Builders of small pick-and-place heads, labellers and screw feeders need an AC servo motor for the 40 mm face that they already machine. Their axes start and stop all day and can't be homed after a power cut. The motor must therefore report its angle absolutely, and keep counting turns from a battery in the cable while the supply is off.

It runs indoors in dry, dusty air of 40 °C, on an aluminium plate of 100 x 80 x 10 mm. A separate 200 V class drive feeds and protects it. Both cables, up to 8 mm thick, plug in on top: the power cable rises straight up, and the encoder cable leads forwards past it.

The maker builds small motors on its own lines and will make 50,000 a year. It can spare fifteen minutes of hand work a motor, and new tools must pay back in two years.

| Need | Target or limit |
|---|---|
| Rating | 50 W: 0.16 N m at 3000 rpm |
| Peak; top speed | 0.48 N m for 2 s; 6000 rpm |
| Shaft load | 68 N across at mid-length, 58 N along |
| Bearing life at rating | 20,000 h |
| Resolution | 100,000 steps a turn |
| Encoder temperature | 85 °C at most |
| Length behind mounting face | 80 mm at most |
| Height above underside | 65 mm at most |
| Mass | 350 g at most |
| Machine face | 40 mm square; pilot 30 h7 x 3; two M4 on a 46 mm circle, on a diagonal |
| Shaft | 8 h6, 25 mm from the face, M3 in its end |
| Power plug | four tabs 1.2 x 0.6 at 3 mm; M2 screws at 22 x 12.2; earth mates first |
| Encoder plug | seven 0.8 mm pins; M2 screws at 16.6 x 8.8; 5 V, RS-485 |
| Static discharge | IEC 61000-4-2 at the encoder plug |
| Factory cost | 40 dollars |

The designer's answer:

**What the brief asks of the motor**

1. **Loads.** The side load acts 12.5 mm in front of the mounting face. The bearing centres lie 6.4 and 46.3 mm behind it. The rear bearing sees 68 × 18.9 / 39.9 = 32 N and the front one 100 N. A push on the shaft adds 58 N towards the back.

**Torque in a 40 mm square**

2. **Twelve slots, ten poles, one coil round each tooth.** A winding that spans several teeth has crossing end turns, which cost length. Here the end turns rise only 3.3 mm beyond the core.

3. **Twelve separate T-shaped packs.** A one-piece core leaves 1.1 mm between the tooth shoes, and a winding needle would take slot room from the copper. A star of teeth pushed into a yoke ring can be wound from outside, but bridges must join its shoes. Two bridges of 0.5 mm at 2 T carry 2 × 0.5 × 18 × 2 = 36 µWb, half of a tooth's 68. Separate packs wind freely and need no bridge.

4. **An 18 mm stack of 36 sheets.** A phase links 4 coils × 57 turns × 1.5 T × 2.5 × 18 mm² = 15.4 mWb, less 3 % for the coils' spacing. With five pole pairs, 1.1 A gives 1.5 × 5 × 0.0149 × 1.41 × 1.1 = 0.17 N m. A 12 mm stack would give 0.116 N m. For the same torque it needs 1.5 times the current, which makes about 1.7 times the heat in the copper, even with the shorter coils.

5. **Rotor.** Ten NdFeB magnets sit on the flats of a sintered steel core, under glass tape. The rotor is 19.7 mm across in a 20.4 mm bore, so the air gap is 0.35 mm. The core is pressed on the C45 shaft and bonded.

**A frame that opens at both ends**

6. **Die-cast housing, A380.** Milled from a 40 x 40 x 45 mm block, over half of the metal would go into the bores as chips. The cost aim decides for casting, with only the seats, faces and holes machined.

7. **Separate front bracket.** One casting for both would save three screws and a fit. But the bearing seat would then have to be kept free of potting resin, and the pilot would have to be cut on the whole square housing. The round bracket is turned by itself. Its ring lies 0.2 mm behind the mounting face, so the flange alone bears on the machine.

8. **Stator shrunk in by 0.025 mm.** At 76 °C aluminium outgrows steel by about 35.4 × 56 × 0.000011 = 0.022 mm, so almost no grip is left. A 2 mm key pin and the resin hold the stator when hot.

**Bearings that keep the encoder's gap**

9. **The rear bearing locates the shaft.** It stands next to the code disc, so the frame's expansion hardly changes the reading gap. The front bearing, 9 x 20 x 6, floats against a wave washer of 10 to 21 N. The rear one, 6 x 17 x 6, therefore takes up to 79 N backwards. With 73 N of thrust at the washer's mean force and 32 N across, its life is about 28,000 h at 3000 rpm.

10. **A spring ring holds the rear bearing.** A rigid ring would either leave play or overload its screws, because the bearing stands 0.23 to 0.37 mm proud. At 480 N/mm the spring presses with 110 to 178 N. A softer estimate gives only 90 N, so this margin needs a test.

11. **Shaft.** At the grinding relief under the front bearing's back edge the diameter is 8.6 mm, and bending gives 1220 N mm / 62.5 mm³ = 20 MPa. Even a notch factor of 3 makes that only 60 MPa, against some 250 MPa that C45 stands in rotating bending.

**Angle and turns**

12. **Optical disc for angle, magnet for turns.** A magnet read on the axis would be cheaper, but I don't trust it for 100,000 steps beside a ten-pole rotor. A reflective glass disc with an interpolating chip gives 17 bits, or 131,072 steps. A 6 x 2 mm magnet in the disc's hub serves only the battery-fed turn counter.

13. **One moulded ring sets the gap.** It carries the board 14.4 mm above the rear plate. The sensor is 0.9 mm high and stands 1.5 mm from the disc.

**Two plugs on top**

14. **Power contacts run rigidly into the resin.** Loose leads would need hand work and could reach the rotor. Four stamped tabs pass through the top wall. Three are soldered to posts on a ring-shaped connection board, which also joins all 24 coil ends. The fourth stands 0.5 mm higher, mates first, and is earthed through a lug and a screw of its own. In return, the power socket can't be replaced.

15. **The encoder socket stands on a tower turned by 30°.** Set square, its cable would run into the power cable. Turned, it passes 11.9 mm beside the power plug's centre, which leaves 3.9 mm between two 8 mm cables. It does pass over the power plug's screws on that side. The encoder deck is therefore 9.4 mm higher than the power deck, and the power plug goes on first.

16. **Tower and cover are two mouldings.** This keeps their walls even; an ultrasonic shear joint closes them. The seven-wire harness has 20 mm of slack in the ridge, so its plug can be reached with the cover drawn back.

**How it is made**

- Housing, front bracket and rear plate: die-cast A380 with draft. The housing's coaxial seats are bored in one set-up.
- Core sheets: M400-50A from one progressive die. Two half-sheared pegs lock each pack, and a pierced end sheet parts it from the next.
- Insulators, encoder ring, cover, tower and sockets: moulded PBT-GF30 V0. Contacts and coil pins are moulded in.
- Shaft: turned, hardened and ground. Encoder hub: turned 6061-T6. Rotor core: sintered and reamed. Spring ring: stamped 301 strip.
- Power contacts and earth lug: stamped brass. Signal contacts and pins: cold-formed brass wire.
- Bought: bearings of clearance class MC4, wave washer, magnets, code disc, O-rings, inserts, dowels, screws, header and plug.

**How it goes together**

1. Fit insulators and film to each pack, wind it, close the twelve poles to a ring, and solder on the connection board.
2. Warm the housing to 150 °C and push the stator to its shoulder.
3. Screw on the power socket, solder its tails through the open back, and pot.
4. Build, balance and magnetise the rotor. Press the front bearing on, then the rear one through the rear plate.
5. Lead the rotor in from behind. The 20 mm front bearing passes the 20.4 mm stator bore.
6. Fit the rear plate's screws, earth screw, spring ring and front bracket.
7. Fit encoder ring, hub, disc, magnet and board. Plug in the harness and close the cover.
8. Pull the rotor to a pole with direct current and store that angle as zero.

For service, four screws free the cover. The turn magnet is glued over the hub's screw and must be warmed off.

**Check against the brief**

- Rating: 0.17 N m at 1.1 A by calculation. Iron and bearings take 3 W, or 0.01 N m, which leaves barely the 0.16 asked; to be tested.
- Peak: about 0.49 N m at 3.3 A, for an estimated 3 s. The same drag leaves no margin over 0.48. The warm magnets' flux must be worked out before release, and the stack lengthened if it falls short; to be tested.
- Top speed: the windings generate about 56 V at 6000 rpm, well inside the 200 V class; to be tested.
- Shaft loads: 20 MPa in the shaft; the spring ring's hold is to be tested.
- Bearing life: met by calculation at the rear, with 28,000 h, or about 23,000 h at the full 79 N. For 20,000 h the front bearing needs a rated capacity of 15.3 × 100 = 1530 N, to be confirmed with its supplier.
- Resolution: 17 bits need a sensor chip that isn't in the model yet; it must be chosen, then tested.
- Encoder temperature: about 76 °C estimated with 13 W of loss; to be tested.
- Length: met, 72.3 of 80 mm over the cover's screw heads.
- Height: met, 58.9 of 65 mm. Mass: met, 310 of 350 g.
- Machine face: met, 40 mm square, pilot 29.99 x 3 mm (h7 allows 29.979 to 30), M4 holes on 46 mm. Shaft: met, 7.995 x 25 mm (h6 allows 7.991 to 8), M3. Both plugs: met in contact sizes and screw spacings, which are drawn as the brief gives them. Cable passage: met between the two cables, 3.9 mm; the room over the power plug's screws is to be tested with both plugs on.
- Turn count without supply: the magnet is drawn, the counter chip still has to be added; to be tested.
- Static discharge: a clamp array is planned for the data pair, but the board doesn't carry it yet; to be tested.
- Dust: O-rings seal the cover, rear plate and power socket. The shaft's 0.7 mm gap, the front bracket's joint and the unplugged sockets aren't sealed, so I claim no IP rating. Service in dusty air isn't shown: it needs a dust test, and rubber seals in the front bearing if its shields let dust in.
- Cost and tool payback: not costed; parts, labour and tools must be priced against 40 dollars and two years. Cast frame parts, one die for all core sheets and the connection board serve them.
- Hand work: to be tested, by timing a trial build against fifteen minutes. Machine-wound poles and the connection board serve it.
- The winding has no temperature sensor, so the drive must guard it by current.

design.py (build123d, millimetres) builds the pieces and their assembly, and ends with product, the parts list, where each made piece names the folder of its shop programs. Its other words: bodies: what moves as one, the first standing still; joins: how the copies of a body hold; joints: a tree, each at 0 in the pose drawn; flexible: thin and springy; cables: drawn only; order: each copy with the way it comes from, and how far; show: about six seconds of the product at work; stands: false if it is held, hung or bolted down; mounted: what a wall, door or bench holds; in_place: wound, tied or threaded where it sits; carries: the load of its use; yearly: how many are made in a year; spec: the ratings, loads, sizes and flows of such a product; drives: what moves each axis; tools: tool points with their payload. Part 1 of 2:

FILE: design.py
"""AC servo motor, 40 mm frame, 50 W: 12 slots, 10 poles, optical absolute encoder.

The motor's axis is Y. Pieces on that axis have their origin in the middle of the mounting face,
and a size that ends in _y is a distance behind that face.
"""
import math

from build123d import *


# Mounting face of the 40 mm servo frame: pilot 30 h7, two M4 on PCD 46, shaft 8 h6 x 25
frame, corner_r, flange_t = 40, 4, 5.5
pilot_d, pilot_h = 29.99, 3
bolt_circle, mount_hole = 46, 4.3
shaft_d, tip_y = 7.995, -25
corner = bolt_circle / 2 * math.cos(math.radians(45))
ear_corners = [(corner, -corner), (-corner, corner)]
full_corners = [(corner, corner), (-corner, -corner)]

# Fits and drafts
slip, lead_in = 0.02, 0.3
stator_fit = 0.025  # tight, within 0.01: 80 MPa in the housing's thinnest wall; key pin and resin hold the stator when hot
core_fit, bearing_fit = 0.015, 0.005  # tight; the core's, within 0.01, gives 55 to 270 MPa at its bore, and holds 7 N m at least
dowel_d, dowel_l, dowel_play = 2, 5, 0.1
draft, cast_draft, core_draft = 0.6, 2, 5
tap_drill = {2: 1.6, 2.5: 2.05, 3: 2.5}
pitch = {2: 0.4, 2.5: 0.45, 3: 0.5}
clearance = {2: 2.3, 2.5: 2.8, 3: 3.3}

# Housing
body, blend_l, blend_angle = 38.4, 3.6, 18
rim, rim_y, housing_end_y = 39, 43, 45
relief_r, ear_y, ear_blend = 3.9, 28.5, 0.6  # room for an ISO 4762 M4 head on a spring washer of 7.6
groove_z, groove_w, groove_depth, groove_from_y, groove_to_y = 10.1, 2.4, 1.1, 8.5, 40  # the same pair on the left side
pad_w, pad_y, pad_slope = 32, 23.6, 42
bracket_d, bracket_t = 36.4, 4.3
web_end_y, web_hole, end_turn_room, mouth_d = 9, 23.5, 34.2, 36  # the web centres the front bracket and takes its screws
window_w, window_l, window_r, window_y = 12.6, 3.8, 1.8, 37.7  # way for the power contacts
key_pin_y, plate_dowel, plate_dowel_depth = 27.5, (-11.2, 16.8), 2.8  # one dowel clocks the stator, one the rear plate
corner_thread, corner_drill = 7.5, 9.5
tip_room_d, tip_room_depth = tap_drill[3], 1  # room in the back face for the tips of the cover's screws
socket_thread, socket_drill = 3.3, 3.9  # blind, because they lie outside the socket's seal

# Front bracket
recess_d, recess_y, shaft_hole = 17.8, 1.5, 10.4
front_screw_r, front_pocket_d, front_seat_y = 14.3, 4.9, 2.8
front_screw_angles = (90, 210, 330)
bracket_rim_d = bracket_d - 0.15
bracket_sunk = 0.2  # the ring round the pilot lies behind the mounting face, so that the housing's flange alone bears on the machine
boss_d, spring_seat_y = web_hole - slip, 2.7
kidney_r, kidney_w, kidney_arc, kidney_depth = 14.3, 3.6, 52, 2.2  # coring in the back

# Bearings as bore, outside, width, outside of the inner ring
# The rear one takes 73 N of thrust and 32 N across: with C = 2260 N it lasts 28,000 hours at 3000 rpm.
front_bearing, rear_bearing = (9, 20, 6, 12.5), (6, 17, 6, 8.9)
ball_circle, ball_d = 14.5, 3.2
wave_od, wave_id, wave_t, wave_fitted, wave_free, waves = 20.4, 16.8, 0.25, 0.7, 1.4, 3  # 22 N/mm: 10 to 21 N over a length error of 0.25
wave_gap, wave_groove_d, wave_groove_w = 2, 20.6, 1.5  # the washer is split, and springs into a groove at the bottom of the seat
front_bearing_y = spring_seat_y + wave_fitted
collar_y = front_bearing_y + front_bearing[2]

# Stator: twelve T-shaped packs that stand against each other like the stones of an arch
slots, sheets, sheet_t, stack_y = 12, 36, 0.5, 13.2
stack_l = sheets * sheet_t
stack_end_y, stack_mid_y = stack_y + stack_l, stack_y + stack_l / 2
stator_d, stator_bore, slot_floor, joint_v = 35.4, 20.4, 15.9, 0.2
tooth_w, tooth_root, shoe_w, shoe_back = 2.5, 11, 4.2, 10.5
keyway_w, keyway_floor, keyway_r = dowel_d + 0.05, 17.1, 0.2
interlock_d, interlock_fit, interlock_h, interlock_places = 1, 0.01, 0.25, [(0, 12.2), (0, 15.4)]
# Film lines the slots, and a moulding covers each end of a pack, so that the pack's length may stray
liner_t, liner_lap, liner_flaps = 0.125, 0.8, (1.5, 2.8)
bobbin_wall, bobbin_inner_w, bobbin_outer_w, bridge_h, bridge_r = 0.8, 5.4, 6.4, 1.3, 0.5
post_top, post_h, post_w, rib_w, board_gap = 17.5, 2.9, 5.2, 1.4, 3.8
coil_pin_d, coil_pin_l, coil_pin_r, coil_pin_x, coil_pin_depth = 0.8, 3.8, 16.7, 1.6, 1.5
turns, wire_d, coil_ohms, coil_inner_t, coil_outer_t = 57, 0.335, 0.57, 1.35, 2  # 0.372 over the enamel, in five layers; copper fills 44 % of the slot
ring_od, ring_id, board_t, resin_y = 35.6, 21.8, 1, 39.8
ring_y = stack_end_y + board_gap
coil_pin_hole, phase_post_d, phase_post_l, phase_post_hole = 1, 1, 4, 1.2
phase_post_r, solder_gap = 12.6, 0.04
tooth_angles = [k * 360 / slots for k in range(slots)]

# Rotor
shoulder_y, shoulder_r, tip_chamfer, tip_thread, tip_drill, tip_mouth = -4, 0.3, 0.6, 6, 8.5, 3.6
collar_d, core_seat_d, neck_d, hub_seat_d, shaft_end_y = 11, 10, 8, 5, 54.4
key_y, key_d, key_flat, key_play = 52.2, 4.8, 2, 0.05  # the flat that drives the encoder's hub
tail_thread, tail_drill, tail_mouth, undercut_w, undercut = 6.5, 8.5, 3, 1, 0.2
poles, core_af, magnet_w, magnet_od, rotor_d = 10, 15, 4.7, 19.5, 19.7  # air gap 0.35

# Rear plate
plate_corner_y, plate_back_y, notch, notch_r = 47, 49, 13.2, 3
plate_front_y, plate_web_y, plate_hole, plate_hub_d, plate_ring_id, plate_rib = 42, 46, 14.4, 21, 31.6, 6
register_od, register_id, register_h = 33.6, 31.2, 1.5
seal_id, seal_cord, seal_groove_w, seal_groove_depth, seal_y = 34, 1, 1.3, 0.8, 43.5
retainer_t, retainer_d, retainer_w, retainer_hole, retainer_screw_r, retainer_ear_r = 0.8, 24, 22, 17.6, 11.4, 2.4
lip_r, lip_reach, lip_blend = 3, 7.4, 2  # the retainer's two lips, midway between its screws
bearing_proud = 0.3  # within 0.07; the retainer springs at 480 N/mm, so it presses with 110 to 180 N against 73 N of thrust, at under 1000 MPa
earth_r, earth_angle, earth_pocket_d, earth_seat_y, lock_washer_t = 12.6, 45, 5.7, 45.8, 0.4
lug_t, lug_d, lug_collar_h, lug_foot_z, lug_foot_w, lug_foot_l = 0.8, 4.6, 0.8, 12.7, 2.6, 5
hub_y = plate_back_y + bearing_proud
rear_bearing_y = hub_y - rear_bearing[2]

# Encoder
base_d, base_wall, base_floor_y, base_floor_t, base_hole, base_boss_d = 31.15, 1.4, 54.5, 1.2, 10, 4.2
base_foot_y = plate_back_y + register_h + 0.5  # the foot is straight; the mould's parting and gate lie behind it, clear of the plate's register
encoder_screw_r, encoder_board_y, encoder_board_d = 13.4, 63.4, 32
track_r = 8.6  # the sensor stands 0.9 high and 1.5 from the disc; it allows 0.25 in height and 0.4 across
peg_d, peg_h, peg_r, peg_angles, peg_boss_d = 1.5, 1.5, 14.2, (150, 300), 2.4  # tapered pegs, tight at the root; plate, base and board fit one way only
hub_nose_d, hub_flange_d, hub_flange_y, hub_pocket_d, hub_floor_y, hub_screw_y = 8.4, 12, 59, 4.8, 55.5, 57
disc_y, disc_d, disc_hole, disc_t, disc_play = 60, 21, 8, 1, 0.1
turn_magnet_d, turn_magnet_t = 6, 2  # about 45 mT at the turn counter; it is glued in over the hub screw, and warmed off for service
hub_end_y = disc_y + turn_magnet_t
header_z, header_w, header_l, header_h, plug_w, plug_h, plug_l, plug_in, plug_pitch = 11.8, 9, 4.3, 2.9, 7.8, 1.9, 5, 3, 1  # JST SH, 7 ways

# Encoder cover and its tower
cover, cover_r, cover_ear_r, cover_end_y = 38, 3.4, 1.6, 71
notch_end_y, deep_notch_z, small_notch_z = 59.5, 12.6, 15.3
cover_screw_at, scallop_r, scallop_depth = (16.8, -11.2), 3.2, 0.7
cover_bore, cover_wall, rebate_d = 33.8, 2, 36.4
coring_at, coring_d, coring_depth = (13.8, -15.2), 4.4, 9.5  # pockets in the back
hatch_w, hatch_l, hatch_y = 10, 6, 64.6  # way for the harness
kerb_h, kerb_t, kerb_play, weld_h, weld_shear = 2, 1.3, 0.1, 1, 0.25  # shear joint: the kerb's top guides the tower, its foot is oversize and melts
# The tower is a moulding of its own, welded on, so that its walls stay even
ridge_w, ridge_h, ridge_r, ridge_blend, ridge_foot_r, ridge_land, tower_wall = 17.2, 6.6, 1, 0.3, 1.8, 0.4, 1.5
tower_at, tower_turn, tower_w, tower_l, tower_h, tower_r = (-1.4, 60.2), 30, 21.4, 13.6, 14.6, 2.4
insert_pitch, insert_d, insert_l = (16.6, 8.8), 3, 4
deck_t, insert_boss_d, insert_boss_h, insert_hole_l, deck_hole = 2, 5, 6.2, 5, (9, 6.2)
plinth, plinth_t, plinth_sunk = (11.2, 8.6), 1.2, 1
signal_shroud, signal_shroud_h, shroud_wall, key_chamfer = (9.6, 7.8), 5.3, 0.8, 1.2
pip_w, pip_l, pip_h, pip_z = 0.8, 1.4, 0.15, 4.2  # on the shroud's keyed side
signal_pitch, signal_rows, signal_floor = 1.8, 2.2, 2.2
signal_pin = (0.8, 1.3, 0.4, 3.7, 2.7)  # wire, collar, its height, nose, tail
signal_places = [((k - 3) * signal_pitch / 2, signal_rows / 2 * (-1) ** k, (signal_floor - signal_pin[2]) / 2) for k in range(7)]

# Power socket
socket_y, socket_w, socket_l, socket_h, socket_r = 34, 27.2, 18.4, 4.2, 1.6
socket_screw_x, lobe_r, socket_pocket_d, socket_seat = 10.6, 5.3, 5.6, 2.3
plug_holes, plug_hole_d = (22, 12.2), 2.2
plug_insert_l = 3  # an M2 insert under each of the plug's holes
power_shroud, power_shroud_h, power_corner, moat_w, moat_depth = (14, 7.6), 4.3, 0.6, 1, 0.5
coring, coring_y, coring_h = (14, 6.2), -4.9, 2.3  # under the front; its roof keeps the stator's key pin in
nose_h, nose_play, seal_land, socket_seal_id = 1.8, 0.1, 0.5, 11  # a nose fills the window, and carries the contacts past the metal
# The cable's plug is one block of 11.9 x 5.5, with two keyways and four receptacles for 1.2 x 0.6 tabs
power_pitch, tab_size, earth_first = 3, (1.2, 0.6), 0.5
power_key, power_key_sunk, creep_groove = (1, 1.2), 0.5, (1, 3.4, 0.5)  # grooves make 3.4 of creepage from tab to tab
contact_tip, contact_crank, contact_end = 7.3, 1.5, -9.2  # from the pad; 0.7 of resin lies between the tails and the coil pins
power_places = [((k - 1.5) * power_pitch, 0, earth_first * (k == 3)) for k in range(4)]  # U, V, W, earth

FRONT, BACK, UP, DOWN = (0, -1, 0), (0, 1, 0), (0, 0, 1), (0, 0, -1)
ON_FLOOR = (Align.CENTER, Align.CENTER, Align.MIN)


def across(y):
    """The plane across the axis at y. It faces the front, with X to the right and Z up."""
    return Plane.XZ.offset(-y)


def from_behind(y):
    """The plane across the axis at y, facing the back."""
    return Plane((0, y, 0), x_dir=(-1, 0, 0), z_dir=BACK)


def polar(r, angle):
    return r * math.cos(math.radians(angle)), r * math.sin(math.radians(angle))


def quarters(x, z):
    return [(x, z), (-z, x), (-x, -z), (z, -x)]


def slope(length, angle):
    return length * math.tan(math.radians(angle))


def outline(points, plane=Plane.XY):
    with BuildSketch(plane) as sketch:
        Polygon(*points, align=None)
    return sketch.sketch


def lathe_section(points):
    """Half a section from (diameter, y) points, to be revolved about Y."""
    return outline([(d / 2, y) for d, y in points])


def drilled(size, thread, depth, mouth_y, way):
    """(diameter, y) of a tapped blind hole, from its mouth to the drill's point."""
    core = tap_drill[size]
    return [(size, mouth_y + way * thread), (core, mouth_y + way * thread), (core, mouth_y + way * depth), (0, mouth_y + way * (depth + 0.3 * core))]


front_screws = [polar(front_screw_r, a) for a in front_screw_angles]
retainer_screws = [(0, retainer_screw_r), (0, -retainer_screw_r)]
encoder_pegs = [polar(peg_r, a) for a in peg_angles]
encoder_screws = [(encoder_screw_r, 0), (-encoder_screw_r, 0)]
cover_screws = quarters(*cover_screw_at)
earth_screw = polar(earth_r, earth_angle)


# ---------------------------------------------------------------- frame

def corner_relief():
    """Room for a mounting screw and its key, between flange and ear. The screw's seat is cast square; the ear's face alone leans for the die."""
    diagonal = Plane((0, 0, 0), x_dir=(1, 0, -1), z_dir=(1, 0, 1))
    near, far = bolt_circle / 2 - relief_r - 1, frame
    with BuildPart() as relief:
        with BuildSketch(across(0)), Locations((corner - relief_r + 10, relief_r - corner - 10)):
            RectangleRounded(20, 20, relief_r)
        extrude(amount=-housing_end_y)
        extrude(outline([(near, flange_t), (far, flange_t), (far, ear_y + slope(far - near, 2 * cast_draft) - 0.3), (near, ear_y - 0.3)], diagonal),
                amount=frame / 2, both=True, mode=Mode.INTERSECT)
    return relief.part


def side_groove(z):
    """A V groove in the right side, with leaning ends."""
    half = groove_w / groove_depth  # half its width at 2 mm out from its root
    root = body / 2 - groove_depth
    with BuildPart() as groove:
        extrude(outline([(root, z), (root + 2, z - half), (root + 2, z + half)], across(0)), amount=housing_end_y, dir=BACK)
        with BuildSketch(Plane.YZ.offset(root - 0.5)), Locations(((groove_from_y + groove_to_y) / 2, z)):
            Rectangle(groove_to_y - groove_from_y - 0.4, 8)
        extrude(amount=3, taper=-8, mode=Mode.INTERSECT)
    return groove.part


def housing_outside(end_stock=0, pad_stock=0):
    """The cast skin: flange, body, rear rim, socket pad, corner reliefs and grooves."""
    top, low = frame / 2 + pad_stock, body / 2 - 2.2
    flare = (top - low) / slope(1, pad_slope)
    with BuildPart() as skin:
        with BuildSketch(across(flange_t)):
            RectangleRounded(frame, frame, corner_r)
        extrude(amount=flange_t + end_stock)
        with BuildSketch(from_behind(flange_t)):
            RectangleRounded(frame, frame, corner_r)
        extrude(amount=blend_l, taper=blend_angle)
        with BuildSketch(from_behind(flange_t)):
            RectangleRounded(body, body, corner_r)
        extrude(amount=rim_y - flange_t)
        with BuildSketch(from_behind(rim_y)):
            RectangleRounded(rim, rim, corner_r)
        extrude(amount=housing_end_y + end_stock - rim_y)
        with BuildSketch(across(rim_y)):
            RectangleRounded(rim, rim, corner_r)
        extrude(amount=0.6, taper=45)
        with BuildPart() as pad:
            half = pad_w / 2 - 0.6 - pad_stock / slope(1, pad_slope)
            extrude(outline([(-half - flare, low), (half + flare, low), (half, top), (-half, top)], across(pad_y - 2)),
                    amount=housing_end_y + end_stock - pad_y + 2, dir=BACK)
            with BuildSketch(across(pad_y - 2)):
                RectangleRounded(body, body + 3, corner_r + 0.5)
            extrude(amount=-frame, mode=Mode.INTERSECT)
            split(bisect_by=Plane((0, pad_y, frame / 2), z_dir=(0, 1, -0.5)))
        for half_turn in (Rot(0, 0, 0), Rot(0, 180, 0)):
            add(half_turn * corner_relief(), mode=Mode.SUBTRACT)
            for z in (groove_z, -groove_z):
                add(half_turn * side_groove(z), mode=Mode.SUBTRACT)
        fillet(skin.edges().filter_by_position(Axis.Y, ear_y, ear_y + 0.5), ear_blend)
    return skin.part


def make_housing():
    with BuildPart() as housing:
        add(housing_outside())
        revolve(lathe_section([
            (0, 0), (bracket_d + lead_in, 0), (bracket_d, lead_in / 2), (bracket_d, bracket_t), (web_hole, bracket_t), (web_hole, web_end_y),
            (end_turn_room, web_end_y), (end_turn_room, stack_y), (stator_d, stack_y), (stator_d, stack_end_y), (mouth_d, stack_end_y + (mouth_d - stator_d) / 2),
            (mouth_d, housing_end_y - lead_in), (mouth_d + 2 * lead_in, housing_end_y), (0, housing_end_y)]), Axis.Y, mode=Mode.SUBTRACT)
        with Locations(across(0)), Locations(*ear_corners):
            CounterSinkHole(mount_hole / 2, mount_hole / 2 + 0.2, flange_t + 1, 90)
        with Locations(across(bracket_t)), Locations(*front_screws):
            Hole(2.5 / 2, web_end_y - bracket_t)
        with Locations(across(housing_end_y)), Locations(*ear_corners):
            Hole(tap_drill[3] / 2, housing_end_y - ear_y + 1)
            Hole(3 / 2, corner_thread)
        blind = revolve(lathe_section([(0, housing_end_y), (3, housing_end_y), *drilled(3, corner_thread, corner_drill, housing_end_y, -1)]), Axis.Y, mode=Mode.PRIVATE)
        with Locations(*[(x, 0, z) for x, z in full_corners]):
            add(blind, mode=Mode.SUBTRACT)
        tip_room = revolve(lathe_section([(0, 0), (tip_room_d, 0), (tip_room_d, -tip_room_depth), (0, -tip_room_depth - 0.3 * tip_room_d)]), Axis.Y, mode=Mode.PRIVATE)
        with Locations(*[(x, housing_end_y, z) for x, z in cover_screws]):
            add(tip_room, mode=Mode.SUBTRACT)
        with BuildSketch(Plane.XY.offset(frame / 2)), Locations((0, window_y)):
            RectangleRounded(window_w, window_l, window_r)
        extrude(amount=-8, mode=Mode.SUBTRACT)
        with Locations((0, key_pin_y, frame / 2)):
            CounterSinkHole(dowel_d / 2, dowel_d / 2 + 0.2, 8, 90)
        with Locations(Pos(plate_dowel[0], 0, plate_dowel[1])):
            add(revolve(lathe_section([(0, housing_end_y), (dowel_d + 0.4, housing_end_y), (dowel_d, housing_end_y - 0.2), (dowel_d, housing_end_y - plate_dowel_depth),
                                       (dowel_d - 0.1, housing_end_y - plate_dowel_depth), (dowel_d - 0.1, housing_end_y - plate_dowel_depth - 0.6),
                                       (0, housing_end_y - plate_dowel_depth - 0.6)]), Axis.Y, mode=Mode.PRIVATE), mode=Mode.SUBTRACT)
        blind = revolve(lathe_section([(0, 0), (2, 0), *drilled(2, socket_thread, socket_drill, 0, -1)]), Axis.Y, mode=Mode.PRIVATE)
        with Locations(*[Pos(x, socket_y, frame / 2) * Rot(90, 0, 0) for x in (-socket_screw_x, socket_screw_x)]):
            add(blind, mode=Mode.SUBTRACT)
    return housing.part


# (diameter, y), each in the order in which the tool passes
bracket_front = [(pilot_d - 1.2, -pilot_h), (pilot_d, 0.6 - pilot_h), (pilot_d, bracket_sunk), (bracket_rim_d - 0.4, bracket_sunk), (bracket_rim_d, bracket_sunk + 0.2)]
bracket_back = [(boss_d - 2 * lead_in, web_end_y), (boss_d, web_end_y - lead_in), (boss_d, bracket_t),
                (bracket_rim_d - 2 * lead_in, bracket_t), (bracket_rim_d, bracket_t - lead_in)]
bracket_seat = [(front_bearing[1] + 2 * lead_in, web_end_y), (front_bearing[1] + slip / 2, web_end_y - lead_in),
                (front_bearing[1] + slip / 2, spring_seat_y), (shaft_hole, spring_seat_y)]
bracket_recess = [(recess_d, -pilot_h), (recess_d, recess_y), (shaft_hole, recess_y)]


def kidneys(stock=0):
    """Three cored pockets between the screws, in the back of the front bracket."""
    with BuildPart() as pockets:
        for angle in front_screw_angles:
            with BuildSketch(across(bracket_t - kidney_depth)):
                with BuildLine(mode=Mode.PRIVATE):
                    path = CenterArc((0, 0), kidney_r, angle + 60 - kidney_arc / 2, kidney_arc)
                SlotArc(path, kidney_w - 0.6)
            extrude(amount=kidney_depth + stock, dir=BACK, taper=-core_draft)
        fillet(pockets.edges().group_by(Axis.Y)[0], 0.8)
    return pockets.part


def front_pockets():
    """Cast pockets that sink the screw heads below the mounting face."""
    with BuildPart() as pockets:
        with BuildSketch(across(front_seat_y)), Locations(*front_screws):
            Circle(front_pocket_d / 2)
        extrude(amount=front_seat_y + pilot_h, taper=-3)
    return pockets.part


def make_front_bracket():
    with BuildPart() as bracket:
        revolve(lathe_section(bracket_front + bracket_back[::-1] + bracket_seat + bracket_recess[::-1]), Axis.Y)
        with BuildSketch(from_behind(spring_seat_y)):
            Circle(wave_groove_d / 2)
        extrude(amount=wave_groove_w, mode=Mode.SUBTRACT)
        add([kidneys(), front_pockets()], mode=Mode.SUBTRACT)
        with Locations(across(0)), Locations(*front_screws):
            Hole(clearance[2.5] / 2)
    return bracket.part


spigot_d, seal_root_d = mouth_d - slip, mouth_d - 2 * seal_groove_depth
plate_spigot = [(spigot_d - 2 * lead_in, plate_front_y), (spigot_d, plate_front_y + lead_in), (spigot_d, housing_end_y)]
plate_register = [(register_od - 2 * lead_in, plate_back_y + register_h), (register_od, plate_back_y + register_h - lead_in), (register_od, plate_back_y)]
plate_seat = [(register_id + 2 * lead_in, plate_back_y + register_h), (register_id, plate_back_y + register_h - lead_in), (register_id, plate_back_y),
              (rear_bearing[1] + 2 * lead_in, plate_back_y), (rear_bearing[1] + slip / 2, plate_back_y - lead_in),
              (rear_bearing[1] + slip / 2, rear_bearing_y), (plate_hole, rear_bearing_y), (plate_hole, plate_front_y)]


def plate_outside(stock=0):
    """The square band of the rear plate, with a seat for a screw head sunk in each corner."""
    with BuildPart() as band:
        with BuildSketch(from_behind(housing_end_y - stock)):
            RectangleRounded(rim + slope(2 * stock, cast_draft), rim + slope(2 * stock, cast_draft), corner_r)
        extrude(amount=plate_back_y - housing_end_y + 2 * stock, taper=cast_draft)
        for x, z in quarters(notch + 5, notch + 5):
            with BuildSketch(from_behind(plate_corner_y)), Locations((x, z)):
                RectangleRounded(10, 10, notch_r)
            extrude(amount=4, taper=-cast_draft, mode=Mode.SUBTRACT)
    return band.part


def plate_pockets(stock=0):
    """Three cored pockets between the ribs that take the screws. The fourth quarter is the seat of the earth lug."""
    lean = slope(plate_web_y - plate_front_y, core_draft)
    with BuildPart() as pockets:
        with BuildSketch(across(plate_web_y)) as floors:
            Circle(plate_ring_id / 2 - lean)
            Circle(plate_hub_d / 2 + lean, mode=Mode.SUBTRACT)
            for angle in (0, 90):
                Rectangle(frame, plate_rib + 2 * lean, rotation=angle, mode=Mode.SUBTRACT)
            Rectangle(frame, frame, align=(Align.MIN, Align.MIN), mode=Mode.SUBTRACT)
            fillet(floors.vertices(), 1)
        extrude(amount=plate_web_y - plate_front_y + stock, dir=FRONT, taper=-core_draft)
        fillet(pockets.edges().group_by(Axis.Y)[-1], 0.8)
    return pockets.part


def make_rear_plate():
    with BuildPart() as plate:
        add(plate_outside())
        revolve(lathe_section([(0, plate_front_y), *plate_spigot, (register_od, housing_end_y), *plate_register[::-1], (0, plate_back_y + register_h)]), Axis.Y)
        revolve(lathe_section([(0, plate_back_y + register_h), *plate_seat, (0, plate_front_y)]), Axis.Y, mode=Mode.SUBTRACT)
        with BuildSketch(across(seal_y)):
            Circle(frame / 2)
            Circle(seal_root_d / 2, mode=Mode.SUBTRACT)
        extrude(amount=seal_groove_w / 2, both=True, mode=Mode.SUBTRACT)
        add(plate_pockets(), mode=Mode.SUBTRACT)
        with Locations(across(plate_front_y)):
            with Locations(*ear_corners, *full_corners):
                Hole(clearance[3] / 2)
            with Locations(*cover_screws, *retainer_screws, *encoder_screws):
                Hole(2 / 2)
            with Locations(plate_dowel):
                Hole((dowel_d + dowel_play) / 2)
            with Locations(earth_screw):
                Hole(clearance[2.5] / 2)
        with BuildSketch(from_behind(earth_seat_y)), Locations((-earth_screw[0], earth_screw[1])):
            Circle(earth_pocket_d / 2)
        extrude(amount=plate_back_y - earth_seat_y, mode=Mode.SUBTRACT)
        with BuildSketch(across(plate_back_y)), Locations(*encoder_pegs):
            Circle(peg_d / 2)
        extrude(amount=peg_h + 0.4, mode=Mode.SUBTRACT)
    return plate.part


def retainer_outline():
    """Its flats pass the bosses of the encoder base."""
    with BuildSketch() as sketch:
        Circle(retainer_d / 2)
        Rectangle(frame, retainer_w, mode=Mode.INTERSECT)
        SlotCenterToCenter(2 * retainer_screw_r, 2 * retainer_ear_r)
        fillet(sketch.vertices().filter_by(lambda v: 1 < abs(v.Y) < retainer_w / 4), 1.5)
    return sketch.sketch


def retainer_opening():
    """Clear of the bearing, but for two lips."""
    with BuildSketch() as sketch:
        Circle(retainer_hole / 2)
        with GridLocations(0, 2 * (lip_reach + lip_r), 1, 2):
            Circle(lip_r, mode=Mode.SUBTRACT)
        fillet(sketch.vertices().filter_by(lambda v: abs(v.Y) > lip_reach), lip_blend)
    return sketch.sketch


def make_bearing_retainer():
    """A spring ring, flat as stamped. It bends in the four arcs between its screws and its lips."""
    with BuildPart() as retainer:
        extrude(retainer_outline(), amount=retainer_t)
        extrude(retainer_opening(), amount=retainer_t, mode=Mode.SUBTRACT)
        with GridLocations(2 * retainer_screw_r, 0, 2, 1):
            Hole(clearance[2] / 2)
    return retainer.part


lug_face_x = power_places[3][0] + tab_size[1] / 2 + solder_gap
lug_bend_x = lug_face_x + 2 * lug_t


def lug_outline(tab_end=lug_bend_x):
    """The eye, and a tab toward the earth contact."""
    (x, z), top = earth_screw, lug_foot_z + lug_foot_w / 2
    with BuildSketch() as sketch:
        with Locations((x, (z - lug_d / 2 + top) / 2)):
            SlotOverall(top - z + lug_d / 2, lug_d, rotation=90)
        with Locations((tab_end, lug_foot_z)):
            Rectangle(x - tab_end, lug_foot_w, align=(Align.MIN, Align.CENTER))
    return sketch.sketch


def make_earth_lug():
    """Seen from the front, on the rear plate's face. Its foot is soldered to the earth contact; the earth screw draws its tapped collar to the plate."""
    with BuildPart() as lug:
        extrude(lug_outline(), amount=lug_t)
        with BuildSketch(Plane.XZ.offset(-lug_foot_z)):
            with Locations((lug_bend_x, 2 * lug_t)):
                Circle(2 * lug_t)
                Circle(lug_t, mode=Mode.SUBTRACT)
                Rectangle(2 * lug_t, 2 * lug_t, align=(Align.MAX, Align.MAX), mode=Mode.INTERSECT)
            with Locations((lug_face_x, 2 * lug_t)):
                Rectangle(lug_t, lug_foot_l - 2 * lug_t, align=(Align.MIN, Align.MIN))
        extrude(amount=lug_foot_w / 2, both=True)
        with Locations(earth_screw):
            Cylinder((2.5 + lug_t) / 2, lug_t + lug_collar_h, align=ON_FLOOR)
            Hole(2.5 / 2)
    return lug.part


# ---------------------------------------------------------------- stator

def tooth_outline():
    """The top tooth with its shoe and its twelfth of the yoke. A shallow V on one side enters the next pack; the notch in its back takes the key pin."""
    half, outside = 180 / slots, (stator_d + stator_fit) / 2
    inside = slot_floor / math.cos(math.radians(half))
    joint = [Vector(0, inside), Vector(joint_v, (inside + outside) / 2), Vector(0, outside), Vector(0, outside + 2)]
    right, left = ([tuple(p.rotate(Axis.Z, a))[:2] for p in joint] for a in (-half, half))
    stem = [(shoe_w / 2, stator_bore / 2 - 1), (shoe_w / 2, shoe_back), (tooth_w / 2, tooth_root), (tooth_w / 2, slot_floor)]
    with BuildSketch() as sketch:
        Polygon(*stem, *right, *left[::-1], *[(-x, y) for x, y in stem[::-1]], align=None)
        Circle(outside, mode=Mode.INTERSECT)
        Circle(stator_bore / 2, mode=Mode.SUBTRACT)
        with Locations((0, keyway_floor)):
            RectangleRounded(keyway_w, 2, keyway_r, align=(Align.CENTER, Align.MIN), mode=Mode.SUBTRACT)
    return sketch.sketch


def make_tooth_lamination():
    """Two half-sheared pegs enter the pits of the next sheet. No iron joins one shoe to the next: it would short the magnets' flux."""
    with BuildPart() as tooth:
        extrude(tooth_outline(), amount=sheet_t)
        with Locations(*interlock_places):
            Cylinder((interlock_d + interlock_fit) / 2, sheet_t + interlock_h, align=ON_FLOOR)
            Cylinder(interlock_d / 2, interlock_h, align=ON_FLOOR, mode=Mode.SUBTRACT)
    return tooth.part


def make_end_lamination():
    """Pierced in place of the pegs, it parts one pack from the next in the die."""
    with BuildPart() as tooth:
        extrude(tooth_outline(), amount=sheet_t)
        with Locations(*interlock_places):
            Hole(interlock_d / 2)
    return tooth.part


def make_slot_liner():
    """A channel of film. Its web lies on the tooth's flank, with X along the stack and Y out from the axis."""
    with BuildPart() as liner:
        with BuildSketch(Plane.YZ) as section:
            Polygon((tooth_root, liner_flaps[0]), (tooth_root, 0), (slot_floor, 0), (slot_floor, liner_flaps[1]), (slot_floor - liner_t, liner_flaps[1]),
                    (slot_floor - liner_t, liner_t), (tooth_root + liner_t, liner_t), (tooth_root + liner_t, liner_flaps[0]), align=None)
            fillet(section.vertices().group_by(Axis.Y)[1], liner_t)
            fillet(section.vertices().group_by(Axis.Y)[0], 2 * liner_t)
        extrude(amount=stack_l / 2 + liner_lap, both=True)
    return liner.part


def make_end_cap():
    """For the top tooth: it stands along Z on the pack's end face, on two pegs. The wire runs over the bridge, between two flanges."""
    with BuildPart() as cap:
        with BuildSketch(Plane.XZ.offset(-(tooth_root + slot_floor) / 2)) as bridge:
            Rectangle(tooth_w, bridge_h, align=(Align.CENTER, Align.MIN))
            fillet(bridge.vertices().group_by(Axis.Y)[-1], bridge_r)
        extrude(amount=(slot_floor - tooth_root + bobbin_wall) / 2, both=True)
        with BuildSketch():
            with Locations((0, tooth_root)):
                Rectangle(bobbin_inner_w, 2 * bobbin_wall, align=(Align.CENTER, Align.MAX))
            Circle(stator_bore / 2 + 0.05, mode=Mode.SUBTRACT)
            with Locations((0, tooth_root)):
                Rectangle(bobbin_inner_w, tooth_root - stator_bore / 2 + 0.1, align=(Align.CENTER, Align.MAX), mode=Mode.INTERSECT)
        extrude(amount=post_h)
        with BuildSketch(), Locations((0, slot_floor)):
            Rectangle(bobbin_outer_w, bobbin_wall, align=(Align.CENTER, Align.MIN))
        extrude(amount=post_h)
        with BuildSketch(), Locations(*interlock_places):
            Circle(interlock_d / 2 - 0.05)
        extrude(amount=0.05 - interlock_h)
    return cap.part


def bobbin_pins():
    return [Pos(x, coil_pin_r, post_h - coil_pin_depth) * make_coil_pin() for x in (-coil_pin_x, coil_pin_x)]


def make_bobbin():
    """The rear half of the bobbin. Its post is moulded round two pins, and its rib carries the connection board."""
    with BuildPart() as bobbin:
        add(make_end_cap())
        with BuildSketch(), Locations((0, slot_floor)):
            Rectangle(post_w, post_top - slot_floor, align=(Align.CENTER, Align.MIN))
        extrude(amount=post_h)
        with BuildSketch(Plane.XY.offset(post_h)), Locations((0, slot_floor)):
            Rectangle(rib_w, post_top - slot_floor, align=(Align.CENTER, Align.MIN))
        extrude(amount=board_gap - post_h, taper=draft)
        add(bobbin_pins(), mode=Mode.SUBTRACT)
    return bobbin.part


tube_w, tube_l = tooth_w + 2 * liner_t, stack_l + 2 * bridge_h
coil_low, coil_high = tooth_root + liner_t, slot_floor - liner_t


def coil_outside():
    """For the top tooth, about the middle of the stack. Start and finish each take two turns round a pin."""
    wrap_y = stack_l / 2 + post_h + 0.05
    with BuildPart() as coil:
        for z, t in ((coil_low, coil_inner_t), (coil_high, coil_outer_t)):
            with BuildSketch(Plane.XY.offset(z)):
                RectangleRounded(tube_w + 2 * t, tube_l + 2 * t, bridge_r + t)
        loft()
        for x in (coil_pin_x, -coil_pin_x):
            with Locations((x, wrap_y + wire_d / 2 + 0.05, coil_high - 0.5)):
                Cylinder(wire_d / 2, coil_pin_r - (coil_pin_d + wire_d) / 2 - coil_high + 0.5, align=ON_FLOOR)
        with BuildSketch(from_behind(wrap_y)), Locations((0, coil_pin_r)), GridLocations(2 * coil_pin_x, 0, 2, 1):
            Circle(coil_pin_d / 2 + wire_d)
            Circle((coil_pin_d + solder_gap) / 2, mode=Mode.SUBTRACT)
        extrude(amount=2 * wire_d)
    return coil.part


def make_coil():
    """The winding fills its half of each slot."""
    with BuildPart() as coil:
        add(coil_outside())
        with BuildSketch(Plane.XY.offset(coil_low)):
            RectangleRounded(tube_w, tube_l, bridge_r)
        extrude(amount=coil_high - coil_low, mode=Mode.SUBTRACT)
    return coil.part


# On the top tooth, about the middle of the stack
bobbin_place, cap_place = Location(from_behind(stack_l / 2)), Location(across(-stack_l / 2))
liner_places = [Rot(0, 0, a) * Location(Plane.YZ.offset(tooth_w / 2)) for a in (0, 180)]


def pin_profile(d, length):
    """(r, z) of a pin with a lead-in at each end."""
    r, c = d / 2, 0.1
    return [(0, 0), (r - c, 0), (r, c), (r, length - c), (r - c, length), (0, length)]


def make_coil_pin():
    with BuildPart() as pin:
        revolve(outline(pin_profile(coil_pin_d, coil_pin_l), Plane.XZ), Axis.Z)
    return pin.part


def make_phase_post():
    with BuildPart() as post:
        revolve(outline(pin_profile(phase_post_d, phase_post_l), Plane.XZ), Axis.Z)
    return post.part


# (x, z) of the two pins of each coil, and of the posts for U, V and W, each beside its contact's tail
coil_pins = [[tuple(Vector(x, coil_pin_r).rotate(Axis.Z, -a))[:2] for x in (-coil_pin_x, coil_pin_x)] for a in tooth_angles]
phase_posts = [(x, math.sqrt(phase_post_r ** 2 - x * x)) for x in (place[0] - (tab_size[1] + phase_post_d) / 2 - solder_gap for place in power_places[:3])]


def make_connection_board():
    """Seen from behind, so that its X is the motor's -X."""
    with BuildPart() as board:
        Cylinder(ring_od / 2, board_t, align=ON_FLOOR)
        Hole(ring_id / 2)
        with Locations(*[(-x, z) for pair in coil_pins for x, z in pair]):
            Hole(coil_pin_hole / 2)
        with Locations(*[(-x, z) for x, z in phase_posts]):
            Hole(phase_post_hole / 2)
    return board.part


def make_potting():
    """Resin poured round a mandrel, with the tapped holes plugged. It buries all that is live; only the eye of the earth lug stands out."""
    step_y, yoke_id = web_end_y + 0.3, 2 * slot_floor + 1.6
    pole = [Location(from_behind(-stack_l / 2)) * extrude(tooth_outline(), amount=stack_l), coil_outside(), cap_place * make_end_cap(),
            *[bobbin_place * part for part in (make_bobbin(), *bobbin_pins())], *[place * make_slot_liner() for place in liner_places]]
    with BuildPart() as resin:
        revolve(lathe_section([(stator_bore, step_y), (web_hole, step_y), (web_hole, web_end_y), (end_turn_room, web_end_y), (end_turn_room, stack_y), (yoke_id, stack_y),
                               (yoke_id, stack_end_y), (stator_d, stack_end_y), (mouth_d, stack_end_y + (mouth_d - stator_d) / 2), (mouth_d, resin_y), (stator_bore, resin_y)]), Axis.Y)
        with BuildSketch(Plane.XY.offset(frame / 2 - nose_h)), Locations((0, window_y)):
            RectangleRounded(window_w, window_l, window_r)
        extrude(amount=-3)
        with Locations(*[Pos(0, stack_mid_y, 0) * Rot(0, a, 0) for a in tooth_angles]):
            add(pole, mode=Mode.SUBTRACT)
        with BuildSketch(from_behind(ring_y)):
            Circle(ring_od / 2)
            Circle(ring_id / 2, mode=Mode.SUBTRACT)
        extrude(amount=board_t, mode=Mode.SUBTRACT)
        with BuildSketch(across(ring_y + phase_post_l)), Locations(*phase_posts):
            Circle(phase_post_d / 2)
        extrude(amount=phase_post_l, mode=Mode.SUBTRACT)
        add([Pos(0, socket_y, frame / 2) * tab for tab in socket_contacts()], mode=Mode.SUBTRACT)
        add(Location(across(plate_front_y)) * make_earth_lug(), mode=Mode.SUBTRACT)
    return resin.part.solids().sort_by(SortBy.VOLUME)[-1]


# ---------------------------------------------------------------- rotor

front_seat_d, rear_seat_d = front_bearing[0] + bearing_fit, rear_bearing[0] + bearing_fit
rotor_seat_d, tail_d = core_seat_d + core_fit, hub_seat_d - slip
tail_y = hub_y - lead_in
shaft_front = [(shaft_d - 2 * tip_chamfer, tip_y), (shaft_d, tip_y + tip_chamfer), (shaft_d, shoulder_y), (front_seat_d - 0.3, shoulder_y),
               (front_seat_d, shoulder_y + lead_in), (front_seat_d, collar_y), (collar_d, collar_y)]
shaft_back = [(key_d - 0.4, shaft_end_y), (key_d, shaft_end_y - 0.2), (key_d, key_y), (tail_d, key_y - 0.15), (tail_d, tail_y),
              (rear_seat_d - 2 * lead_in, tail_y), (rear_seat_d, tail_y - lead_in), (rear_seat_d, rear_bearing_y), (neck_d, rear_bearing_y), (neck_d, stack_end_y + 1),
              (rotor_seat_d - 2 * lead_in, stack_end_y + 1), (rotor_seat_d, stack_end_y + 1 - lead_in), (rotor_seat_d, stack_y), (collar_d, stack_y)]
# Grinding reliefs at the shoulders that a bearing or the core stands against: seat, from y
undercuts = [(front_seat_d, collar_y - undercut_w), (rotor_seat_d, stack_y), (rear_seat_d, rear_bearing_y)]


def make_shaft():
    tip_hole = [(tip_mouth, tip_y), (3, tip_y + (tip_mouth - 3) / 2 / slope(1, 30)), *drilled(3, tip_thread, tip_drill, tip_y, 1)]
    tail_hole = [(tail_mouth, shaft_end_y), (2.5, shaft_end_y - (tail_mouth - 2.5) / 2 / slope(1, 30)), *drilled(2.5, tail_thread, tail_drill, shaft_end_y, -1)]
    with BuildPart() as shaft:
        revolve(lathe_section(tip_hole[::-1] + shaft_front + shaft_back[::-1] + tail_hole), Axis.Y)
        fillet(shaft.edges().filter_by(GeomType.CIRCLE).filter_by_position(Axis.Y, shoulder_y - 0.1, shoulder_y + 0.1).sort_by(SortBy.RADIUS)[0], shoulder_r)
        for d, y in undercuts:
            with BuildSketch(from_behind(y)):
                Circle(d / 2 + 0.1)
                Circle(d / 2 - undercut, mode=Mode.SUBTRACT)
            extrude(amount=undercut_w, mode=Mode.SUBTRACT)
        with Locations((key_flat, key_y, 0)):
            Box(key_d, key_d, 2 * key_d, align=(Align.MIN, Align.MIN, Align.CENTER), mode=Mode.SUBTRACT)
    return shaft.part


def core_outline():
    with BuildSketch() as sketch:
        RegularPolygon(core_af / 2, poles, major_radius=False)
    return sketch.sketch


def make_rotor_core():
    """One flat for each magnet."""
    with BuildPart() as core:
        extrude(core_outline(), amount=stack_l)
        Hole(core_seat_d / 2)
        chamfer(core.edges().filter_by(GeomType.CIRCLE).sort_by(Axis.Z)[0], lead_in)
    return core.part


def make_magnet():
    """Flat below, round above; for the core's flat on +Y."""
    with BuildPart() as magnet:
        with BuildSketch():
            Circle(magnet_od / 2)
            with Locations((0, core_af / 2)):
                Rectangle(magnet_w, 5, align=(Align.CENTER, Align.MIN), mode=Mode.INTERSECT)
        extrude(amount=stack_l)
    return magnet.part


def ring(outside, inside, height):
    with BuildPart() as part:
        Cylinder(outside / 2, height, align=ON_FLOOR)
        Hole(inside / 2)
    return part.part


def make_magnet_wrap():
    return ring(rotor_d, magnet_od, stack_l)


def inner_ring(bore, outside, width, land):
    return ring(land, bore, width)


def outer_ring(bore, outside, width, land):
    """With the balls and shields."""
    with BuildPart() as part:
        Cylinder(outside / 2, width, align=ON_FLOOR)
        fillet(part.edges().filter_by(GeomType.CIRCLE), 0.3)
        Hole(land / 2 + 0.2)
    return part.part


def make_front_inner_ring():
    with BuildPart() as part:
        add(inner_ring(*front_bearing))
        with Locations((0, 0, front_bearing[2] / 2)):
            Torus(ball_circle / 2, ball_d / 2 + 0.01, mode=Mode.SUBTRACT)
    return part.part


def make_front_outer_ring():
    """Hollow between its two shields."""
    with BuildPart() as part:
        add(outer_ring(*front_bearing))
        with Locations((0, 0, front_bearing[2] / 2)):
            Cylinder((ball_circle + 0.6 * ball_d) / 2, front_bearing[2] - 1, mode=Mode.SUBTRACT)
            Torus(ball_circle / 2, ball_d / 2)
    return part.part


def make_rear_inner_ring():
    return inner_ring(*rear_bearing)


def make_rear_outer_ring():
    return outer_ring(*rear_bearing)


def make_wave_washer():
    """At its free height, about its middle plane."""
    rise, steps = (wave_free - wave_t) / 2, 12
    with BuildPart() as washer:
        for wave in range(waves):
            for k in range(steps + 1):
                turn = 360 / waves * (wave + k / steps)
                with BuildSketch(Plane.XZ.rotated((0, 0, turn))), Locations(((wave_od + wave_id) / 4, rise * math.cos(2 * math.pi * k / steps))):
                    Rectangle((wave_od - wave_id) / 2, wave_t)
            loft()
        Box(wave_od, wave_gap, 2 * wave_free, align=(Align.MIN, Align.CENTER, Align.CENTER), mode=Mode.SUBTRACT)
    return washer.part


# ---------------------------------------------------------------- encoder

hub_pilot = disc_hole - disc_play
hub_nose = [(hub_nose_d - 2 * 0.2, hub_y), (hub_nose_d, hub_y + 0.2), (hub_nose_d, hub_flange_y), (hub_flange_d, hub_flange_y)]
hub_back = [(hub_pilot - 2 * lead_in, hub_end_y), (hub_pilot, hub_end_y - lead_in), (hub_pilot, disc_y), (hub_flange_d, disc_y)]
hub_bore_y, hub_key_y, magnet_seat_d = key_y + 0.7, shaft_end_y + 0.4, turn_magnet_d + 0.05


def make_encoder_hub():
    """It slides onto the shaft's flat. Its screw clamps it, and the inner ring of the rear bearing, against the shaft's shoulder."""
    bore = [(magnet_seat_d, hub_end_y), (magnet_seat_d, disc_y), (hub_pocket_d, disc_y), (hub_pocket_d, hub_screw_y), (clearance[2.5], hub_screw_y),
            (clearance[2.5], hub_floor_y), (2 * key_flat, hub_floor_y), (2 * key_flat, hub_bore_y), (hub_seat_d, hub_bore_y),
            (hub_seat_d, hub_y + lead_in), (hub_seat_d + 2 * lead_in, hub_y)]
    with BuildPart() as hub:
        revolve(lathe_section(hub_nose + hub_back[::-1] + bore), Axis.Y)
        with BuildSketch(across(hub_key_y)):
            Circle(key_d / 2 + key_play)
            with Locations((key_flat + key_play, 0)):
                Rectangle(key_d, key_d, align=(Align.MIN, Align.CENTER), mode=Mode.SUBTRACT)
        extrude(amount=hub_key_y - key_y, mode=Mode.SUBTRACT)
    return hub.part


def make_code_disc():
    with BuildPart() as disc:
        add(ring(disc_d, disc_hole, disc_t))
        chamfer(disc.edges().filter_by(GeomType.CIRCLE), 0.15)
    return disc.part


def make_turn_magnet():
    """Solid, because a bore would cancel its field at the turn counter."""
    with BuildPart() as magnet:
        Cylinder(turn_magnet_d / 2, turn_magnet_t, align=ON_FLOOR)
    return magnet.part


def make_encoder_base():
    """A dust ring that carries the board. Its floor keeps the bearing's grease from the disc; pegs fix it to the plate, and the board to it."""
    floor_back_y = base_floor_y + base_floor_t
    with BuildPart() as base:
        with BuildSketch(from_behind(plate_back_y)):
            Circle(base_d / 2)
        extrude(amount=base_foot_y - plate_back_y)
        with BuildSketch(from_behind(base_foot_y)):
            Circle(base_d / 2)
        extrude(amount=encoder_board_y - base_foot_y, taper=draft)
        for floor, side, depth in ((across(base_floor_y), 1, base_floor_y - plate_back_y), (from_behind(floor_back_y), -1, encoder_board_y - floor_back_y)):
            pegs = [(side * x, z) for x, z in encoder_pegs]
            with BuildSketch(floor) as room:
                Circle(base_d / 2 - base_wall - 0.1)
                with Locations(*[(math.copysign(encoder_screw_r + 2, x), 0) for x, _ in encoder_screws]):
                    SlotCenterToCenter(4, base_boss_d, mode=Mode.SUBTRACT)
                fillet(room.vertices().filter_by(lambda v: math.hypot(v.X, v.Y) > encoder_screw_r + 0.4), 0.3)
            extrude(amount=depth, taper=-draft, mode=Mode.SUBTRACT)
            with BuildSketch(floor), Locations(*pegs):
                Circle(peg_boss_d / 2)
            extrude(amount=depth, taper=draft)
            with BuildSketch(floor.offset(depth)), Locations(*pegs):
                Circle((peg_d + slip) / 2)
            extrude(amount=peg_h, taper=2)
            with BuildSketch(floor), Locations(*encoder_screws):
                Circle(clearance[2] / 2)
            extrude(amount=depth, taper=-draft, mode=Mode.SUBTRACT)
        with Locations(across(base_floor_y)):
            Hole(base_hole / 2)
            with Locations(*encoder_screws):
                Hole(clearance[2] / 2)
    return base.part


def make_encoder_board():
    """Seen from behind, so that its X is the motor's -X."""
    with BuildPart() as board:
        Cylinder(encoder_board_d / 2, board_t, align=ON_FLOOR)
        with Locations(*encoder_screws):
            Hole(2.2 / 2)
        with Locations(*[(-x, z) for x, z in encoder_pegs]):
            Hole(peg_d / 2)
    return board.part


def plug_section(tight=0):
    """The plug's cross-section; a rib along each side keys it."""
    with BuildSketch(Plane.XZ) as sketch:
        with Locations((0, header_h / 2)):
            Rectangle(plug_w - 0.6 + tight, plug_h + tight)
        with Locations((0, header_h / 2 + plug_h / 4 - 0.1)):
            Rectangle(plug_w + tight, 0.6)
    return sketch.sketch


def make_encoder_header():
    """On the board's face, with its mouth at y = 0."""
    with BuildPart() as header:
        Box(header_w, header_l, header_h, align=(Align.CENTER, Align.MAX, Align.MIN))
        extrude(plug_section(), amount=plug_in, dir=FRONT, mode=Mode.SUBTRACT)
    return header.part


def make_encoder_plug():
    """Its nose is at y = 0."""
    with BuildPart() as plug:
        extrude(plug_section(slip), amount=plug_l, dir=BACK)
        with Locations((0, plug_l, header_h / 2)):
            Box(header_w, plug_l - plug_in - 0.4, header_h - 0.3, align=(Align.CENTER, Align.MAX, Align.CENTER))
    return plug.part


# ---------------------------------------------------------------- cover and sockets

cover_l, ridge_mid_y = cover_end_y - plate_back_y, (cover_end_y + plate_back_y) / 2
ridge_room, ridge_room_r = (ridge_w - 2 * tower_wall, cover_l - 2 * tower_wall), 0.6
stem_room, stem_room_r = (tower_w - 2 * tower_wall, tower_l - 2 * tower_wall), tower_r - tower_wall + 0.2
tower_place = Pos(*tower_at) * Rot(0, 0, tower_turn)


def cover_notches():
    """Deep notches over the rear plate's cap screws, shallow ones over the ears."""
    with BuildPart() as notches:
        for side in (1, -1):
            with BuildSketch(across(notch_end_y)), Locations((side * (notch + 5), side * (deep_notch_z + 5))):
                RectangleRounded(10, 10, notch_r)
            extrude(amount=notch_end_y - plate_back_y + 1, taper=-draft)
            with BuildSketch(across(notch_end_y)), Locations((side * (notch + 5), -side * (small_notch_z + 5))):
                RectangleRounded(10, 10, 1)
            extrude(amount=notch_end_y - plate_back_y + 1, taper=-draft)
    return notches.part

def cover_room():
    """The bore, with a rebate at its mouth for the O-ring."""
    end_d, end_y = cover_bore - 2 * slope(cover_l, draft), cover_end_y - cover_wall
    with BuildPart() as room:
        revolve(lathe_section([(0, plate_back_y), (rebate_d, plate_back_y), (rebate_d, plate_back_y + seal_groove_depth), (cover_bore, plate_back_y + seal_groove_depth),
                               (end_d, end_y), (0, end_y)]), Axis.Y)
        fillet(room.faces().sort_by(Axis.Y)[-1].edges(), 1)
    return room.part


def tower_mouth(margin):
    """The hollow of ridge and tower at their foot, with a margin all round."""
    with BuildSketch() as sketch:
        with Locations((0, ridge_mid_y)):
            RectangleRounded(*(size + 2 * margin for size in ridge_room), max(ridge_room_r + margin, 0.3))
        with Locations(tower_place):
            RectangleRounded(*(size + 2 * margin for size in stem_room), max(stem_room_r + margin, 0.3))
    return sketch.sketch


def make_encoder_cover():
    lean = slope(cover_l, draft)
    with BuildPart() as cup:
        for y, less in ((plate_back_y, 0), (cover_end_y, lean)):
            with BuildSketch(across(y)) as section:
                with Locations((0, less / 2)):  # the top stays level for the tower
                    Rectangle(cover - 2 * less, cover - less)
                corners = section.vertices()
                fillet(corners.filter_by(lambda v: v.X * v.Y > 0), cover_r)
                fillet(corners.filter_by(lambda v: v.X * v.Y < 0), cover_ear_r)
        loft()
        fillet(cup.faces().sort_by(Axis.Y)[-1].edges(), 0.4)
        add([cover_notches(), cover_room()], mode=Mode.SUBTRACT)
        with BuildSketch(across(cover_end_y)), Locations(*quarters(*coring_at)):
            Circle(coring_d / 2)
        extrude(amount=coring_depth, taper=1, mode=Mode.SUBTRACT)
        with Locations(across(cover_end_y)), Locations(*cover_screws):
            Hole(scallop_r, scallop_depth)
        for plane in (across(ridge_mid_y), from_behind(ridge_mid_y)):  # two core pins meet in each screw hole
            for x, z in cover_screws:
                with BuildSketch(plane.shift_origin((x, ridge_mid_y, z))):
                    Circle(2.2 / 2)
                extrude(amount=cover_l / 2, taper=-draft, mode=Mode.SUBTRACT)
        for margin, height in ((weld_shear, weld_h), (-kerb_play, kerb_h)):
            with BuildSketch(Plane.XY.offset(cover / 2)):
                add(tower_mouth(margin))
                add(tower_mouth(-kerb_t), mode=Mode.SUBTRACT)
            extrude(amount=height)
        with BuildSketch(Plane.XY.offset(cover / 2)), Locations((0, hatch_y)):
            RectangleRounded(hatch_w, hatch_l, 1.5)
        extrude(amount=-4, taper=1, mode=Mode.SUBTRACT)
    return cup.part


def tower_room():
    """The hollow of ridge and tower, round the four bosses for the inserts."""
    with BuildPart() as room:
        with BuildSketch(), Locations((0, ridge_mid_y)):
            RectangleRounded(*ridge_room, ridge_room_r)
        extrude(amount=ridge_h - tower_wall, taper=draft)
        with BuildSketch(Plane(tower_place)):
            RectangleRounded(*stem_room, stem_room_r)
        extrude(amount=tower_h - deck_t, taper=draft)
        with BuildSketch(Plane(tower_place).offset(tower_h - insert_boss_h)), GridLocations(insert_pitch[0] + 2, insert_pitch[1] + 2, 2, 2):
            RectangleRounded(insert_boss_d + 2, insert_boss_d + 2, insert_boss_d / 2)
        extrude(amount=insert_boss_h, taper=-draft, mode=Mode.SUBTRACT)
    return room.part


def make_encoder_tower():
    """A ridge along the cover's top, and the tower turned on it so that its cable passes the power plug. Its origin is on the cover's top."""
    half, top = ridge_w / 2, ridge_w / 2 - slope(ridge_h, 1)
    with BuildPart() as tower:
        with BuildSketch(across(plate_back_y)) as section:
            with BuildLine():
                Polyline((0, 0), (half + ridge_foot_r - 0.4, 0), (half + ridge_foot_r - 0.4, ridge_land))
                RadiusArc((half + ridge_foot_r - 0.4, ridge_land), (half, ridge_land + ridge_foot_r - 0.05), ridge_foot_r)
                Polyline((half, ridge_land + ridge_foot_r - 0.05), (top, ridge_h), (0, ridge_h))
                mirror(about=Plane.YZ)
            make_face()
            fillet(section.vertices().filter_by(lambda v: v.Y > ridge_h - 0.1 and abs(v.X) > 1), ridge_r)
        extrude(amount=cover_l, dir=BACK)
        with BuildSketch(), Locations((0, ridge_mid_y)):
            Rectangle(frame, cover_l)
        extrude(amount=tower_h, taper=1, mode=Mode.INTERSECT)
        fillet(tower.edges().filter_by(Axis.X).group_by(Axis.Z)[-1], ridge_blend)
        with BuildPart() as stem:
            with BuildSketch(Plane(tower_place)):
                RectangleRounded(tower_w, tower_l, tower_r)
            extrude(amount=tower_h, taper=draft)
            fillet(stem.faces().sort_by(Axis.Z)[-1].edges(), 0.3)
        add(tower_room(), mode=Mode.SUBTRACT)
        deck = Plane(tower_place).offset(tower_h)
        with BuildSketch(deck):
            RectangleRounded(plinth[0] + 0.2, plinth[1] + 0.2, 0.6)
        extrude(amount=-plinth_sunk, mode=Mode.SUBTRACT)
        with BuildSketch(deck):
            RectangleRounded(*deck_hole, 1)
        extrude(amount=-deck_t, mode=Mode.SUBTRACT)
        with Locations(deck), GridLocations(*insert_pitch, 2, 2):
            Hole(insert_d / 2, insert_hole_l)
    return tower.part


def make_encoder_socket():
    """Its origin is on the floor of the tower's recess. Two filled corners key the plug."""
    w, l = (size - 2 * shroud_wall - 0.1 for size in signal_shroud)
    height = plinth_sunk + signal_shroud_h
    with BuildPart() as socket:
        with BuildSketch():
            RectangleRounded(*plinth, 0.5)
        extrude(amount=plinth_t)
        with BuildSketch():
            RectangleRounded(*signal_shroud, 0.4)
        extrude(amount=height, taper=draft)
        with BuildSketch(Plane.XY.offset(height)) as mouth:
            Rectangle(w, l)
            chamfer(mouth.vertices().group_by(Axis.Y)[0], key_chamfer)
        extrude(amount=signal_floor - height, taper=draft, mode=Mode.SUBTRACT)
        with BuildSketch(Plane.XZ.offset(signal_shroud[1] / 2 - 0.2)), Locations((0, pip_z)):
            SlotOverall(pip_l, pip_w, rotation=90)
        extrude(amount=0.2 + pip_h - slope(pip_z, draft))
        with Locations(*signal_places):
            add(make_signal_contact(), mode=Mode.SUBTRACT)
    return socket.part


def round_window(margin=0):
    """The outline of the housing's window, from the socket's middle, with a margin all round."""
    with BuildSketch() as sketch, Locations((0, window_y - socket_y)):
        RectangleRounded(window_w + 2 * margin, window_l + 2 * margin, window_r + margin)
    return sketch.sketch


def contact_outline():
    """Along the motor's Y and Z, from the socket's origin: the tab, a crank that anchors it in the plastic, and a tail that reaches behind the connection board."""
    tab = tab_size[0] / 2
    front, back = window_y - socket_y - tab, window_y - socket_y + tab
    with BuildSketch() as sketch:
        Polygon((-tab, contact_tip), (-tab, contact_crank), (front, contact_crank), (front, contact_end), (back, contact_end), (back, contact_crank + 2 * tab),
                (tab, contact_crank + 2 * tab), (tab, contact_tip), align=None)
        fillet(sketch.vertices(), tab_size[1] / 2)
    return sketch.sketch


def make_power_contact():
    with BuildPart() as tab:
        extrude(contact_outline(), amount=tab_size[1])
    return tab.part


contact_places = [Pos(at) * Location(Plane.YZ.offset(-tab_size[1] / 2)) for at in power_places]


def socket_contacts():
    return [place * make_power_contact() for place in contact_places]


def make_power_socket():
    """Its origin is on the housing's pad. Two ribs on the shroud's front wall stop a plug that is turned round, before any contact meets."""
    deck, floor, mouth = (Plane.XY.offset(socket_h + z) for z in (0, -moat_depth, power_shroud_h))
    w, l = (size - 2 * shroud_wall - 0.1 for size in power_shroud)
    with BuildPart() as socket:
        with BuildSketch():
            RectangleRounded(socket_w, socket_l, socket_r)
        extrude(amount=socket_h, taper=1)
        with BuildSketch(), GridLocations(2 * socket_screw_x, 0, 2, 1):
            Circle(lobe_r)
        extrude(amount=socket_h, taper=1)
        fillet(socket.faces().sort_by(Axis.Z)[-1].edges(), 0.3)
        with BuildSketch(deck):
            RectangleRounded(power_shroud[0] + 2 * moat_w, power_shroud[1] + 2 * moat_w, 0.8 + moat_w)
        extrude(amount=-moat_depth, mode=Mode.SUBTRACT)
        with BuildSketch(floor):
            RectangleRounded(*power_shroud, 0.8)
        extrude(amount=moat_depth + power_shroud_h, taper=draft)
        with BuildSketch(mouth) as opening:
            Rectangle(w, l)
            chamfer(opening.vertices().group_by(Axis.Y)[0], power_corner)
        extrude(amount=-power_shroud_h - moat_depth, taper=draft, mode=Mode.SUBTRACT)
        with BuildSketch(floor), Locations((0, power_key[1] - l / 2)), GridLocations(2 * power_pitch, 0, 2, 1):
            Rectangle(power_key[0], power_key[1] + shroud_wall / 2, align=(Align.CENTER, Align.MAX))
        extrude(amount=moat_depth + power_shroud_h - power_key_sunk, taper=draft)
        with BuildSketch(floor), GridLocations(power_pitch, 0, 3, 1):
            Rectangle(*creep_groove[:2])
        extrude(amount=-creep_groove[2], mode=Mode.SUBTRACT)
        extrude(round_window(-nose_play), amount=-nose_h, taper=3)
        with BuildSketch():
            add(round_window(seal_land + seal_groove_w))
            add(round_window(seal_land), mode=Mode.SUBTRACT)
        extrude(amount=seal_groove_depth, mode=Mode.SUBTRACT)
        with BuildSketch(), Locations((0, coring_y)):
            RectangleRounded(*coring, 1)
        extrude(amount=coring_h, taper=1, mode=Mode.SUBTRACT)
        with Locations(deck):
            with GridLocations(2 * socket_screw_x, 0, 2, 1):
                CounterBoreHole(clearance[2] / 2, socket_pocket_d / 2, socket_h - socket_seat, socket_h)
            with GridLocations(*plug_holes, 2, 2):
                Hole(plug_hole_d / 2, socket_h)
        with GridLocations(*plug_holes, 2, 2):
            Cylinder(insert_d / 2, plug_insert_l, align=ON_FLOOR, mode=Mode.SUBTRACT)
        add(socket_contacts(), mode=Mode.SUBTRACT)
    return socket.part


def make_socket_seal():
    """An O-ring as it lies in the socket's groove, about its middle plane."""
    margin = seal_land + seal_groove_w / 2
    path = round_window(margin).face().outer_wire()
    with BuildPart() as seal:
        with BuildSketch(Plane(path @ 0, z_dir=path % 0)):
            Circle(seal_cord / 2)
        sweep(path=path)
    return seal.part


def contact_profile(d, collar, collar_h, nose, tail):
    """(r, z) of a pin that stands on its collar at z = 0."""
    r, c = d / 2, d / 6
    return [(0, -tail), (r - c, -tail), (r, c - tail), (r, 0), (collar / 2, 0), (collar / 2, collar_h), (r, collar_h), (r, nose - c), (r - c, nose), (0, nose)]


def make_signal_contact():
    with BuildPart() as pin:
        revolve(outline(contact_profile(*signal_pin), Plane.XZ), Axis.Z)
    return pin.part


# ---------------------------------------------------------------- standard parts

def make_dowel():
    with BuildPart() as dowel:
        Cylinder(dowel_d / 2, dowel_l, align=ON_FLOOR)
        chamfer(dowel.edges().filter_by(GeomType.CIRCLE), 0.2)
    return dowel.part
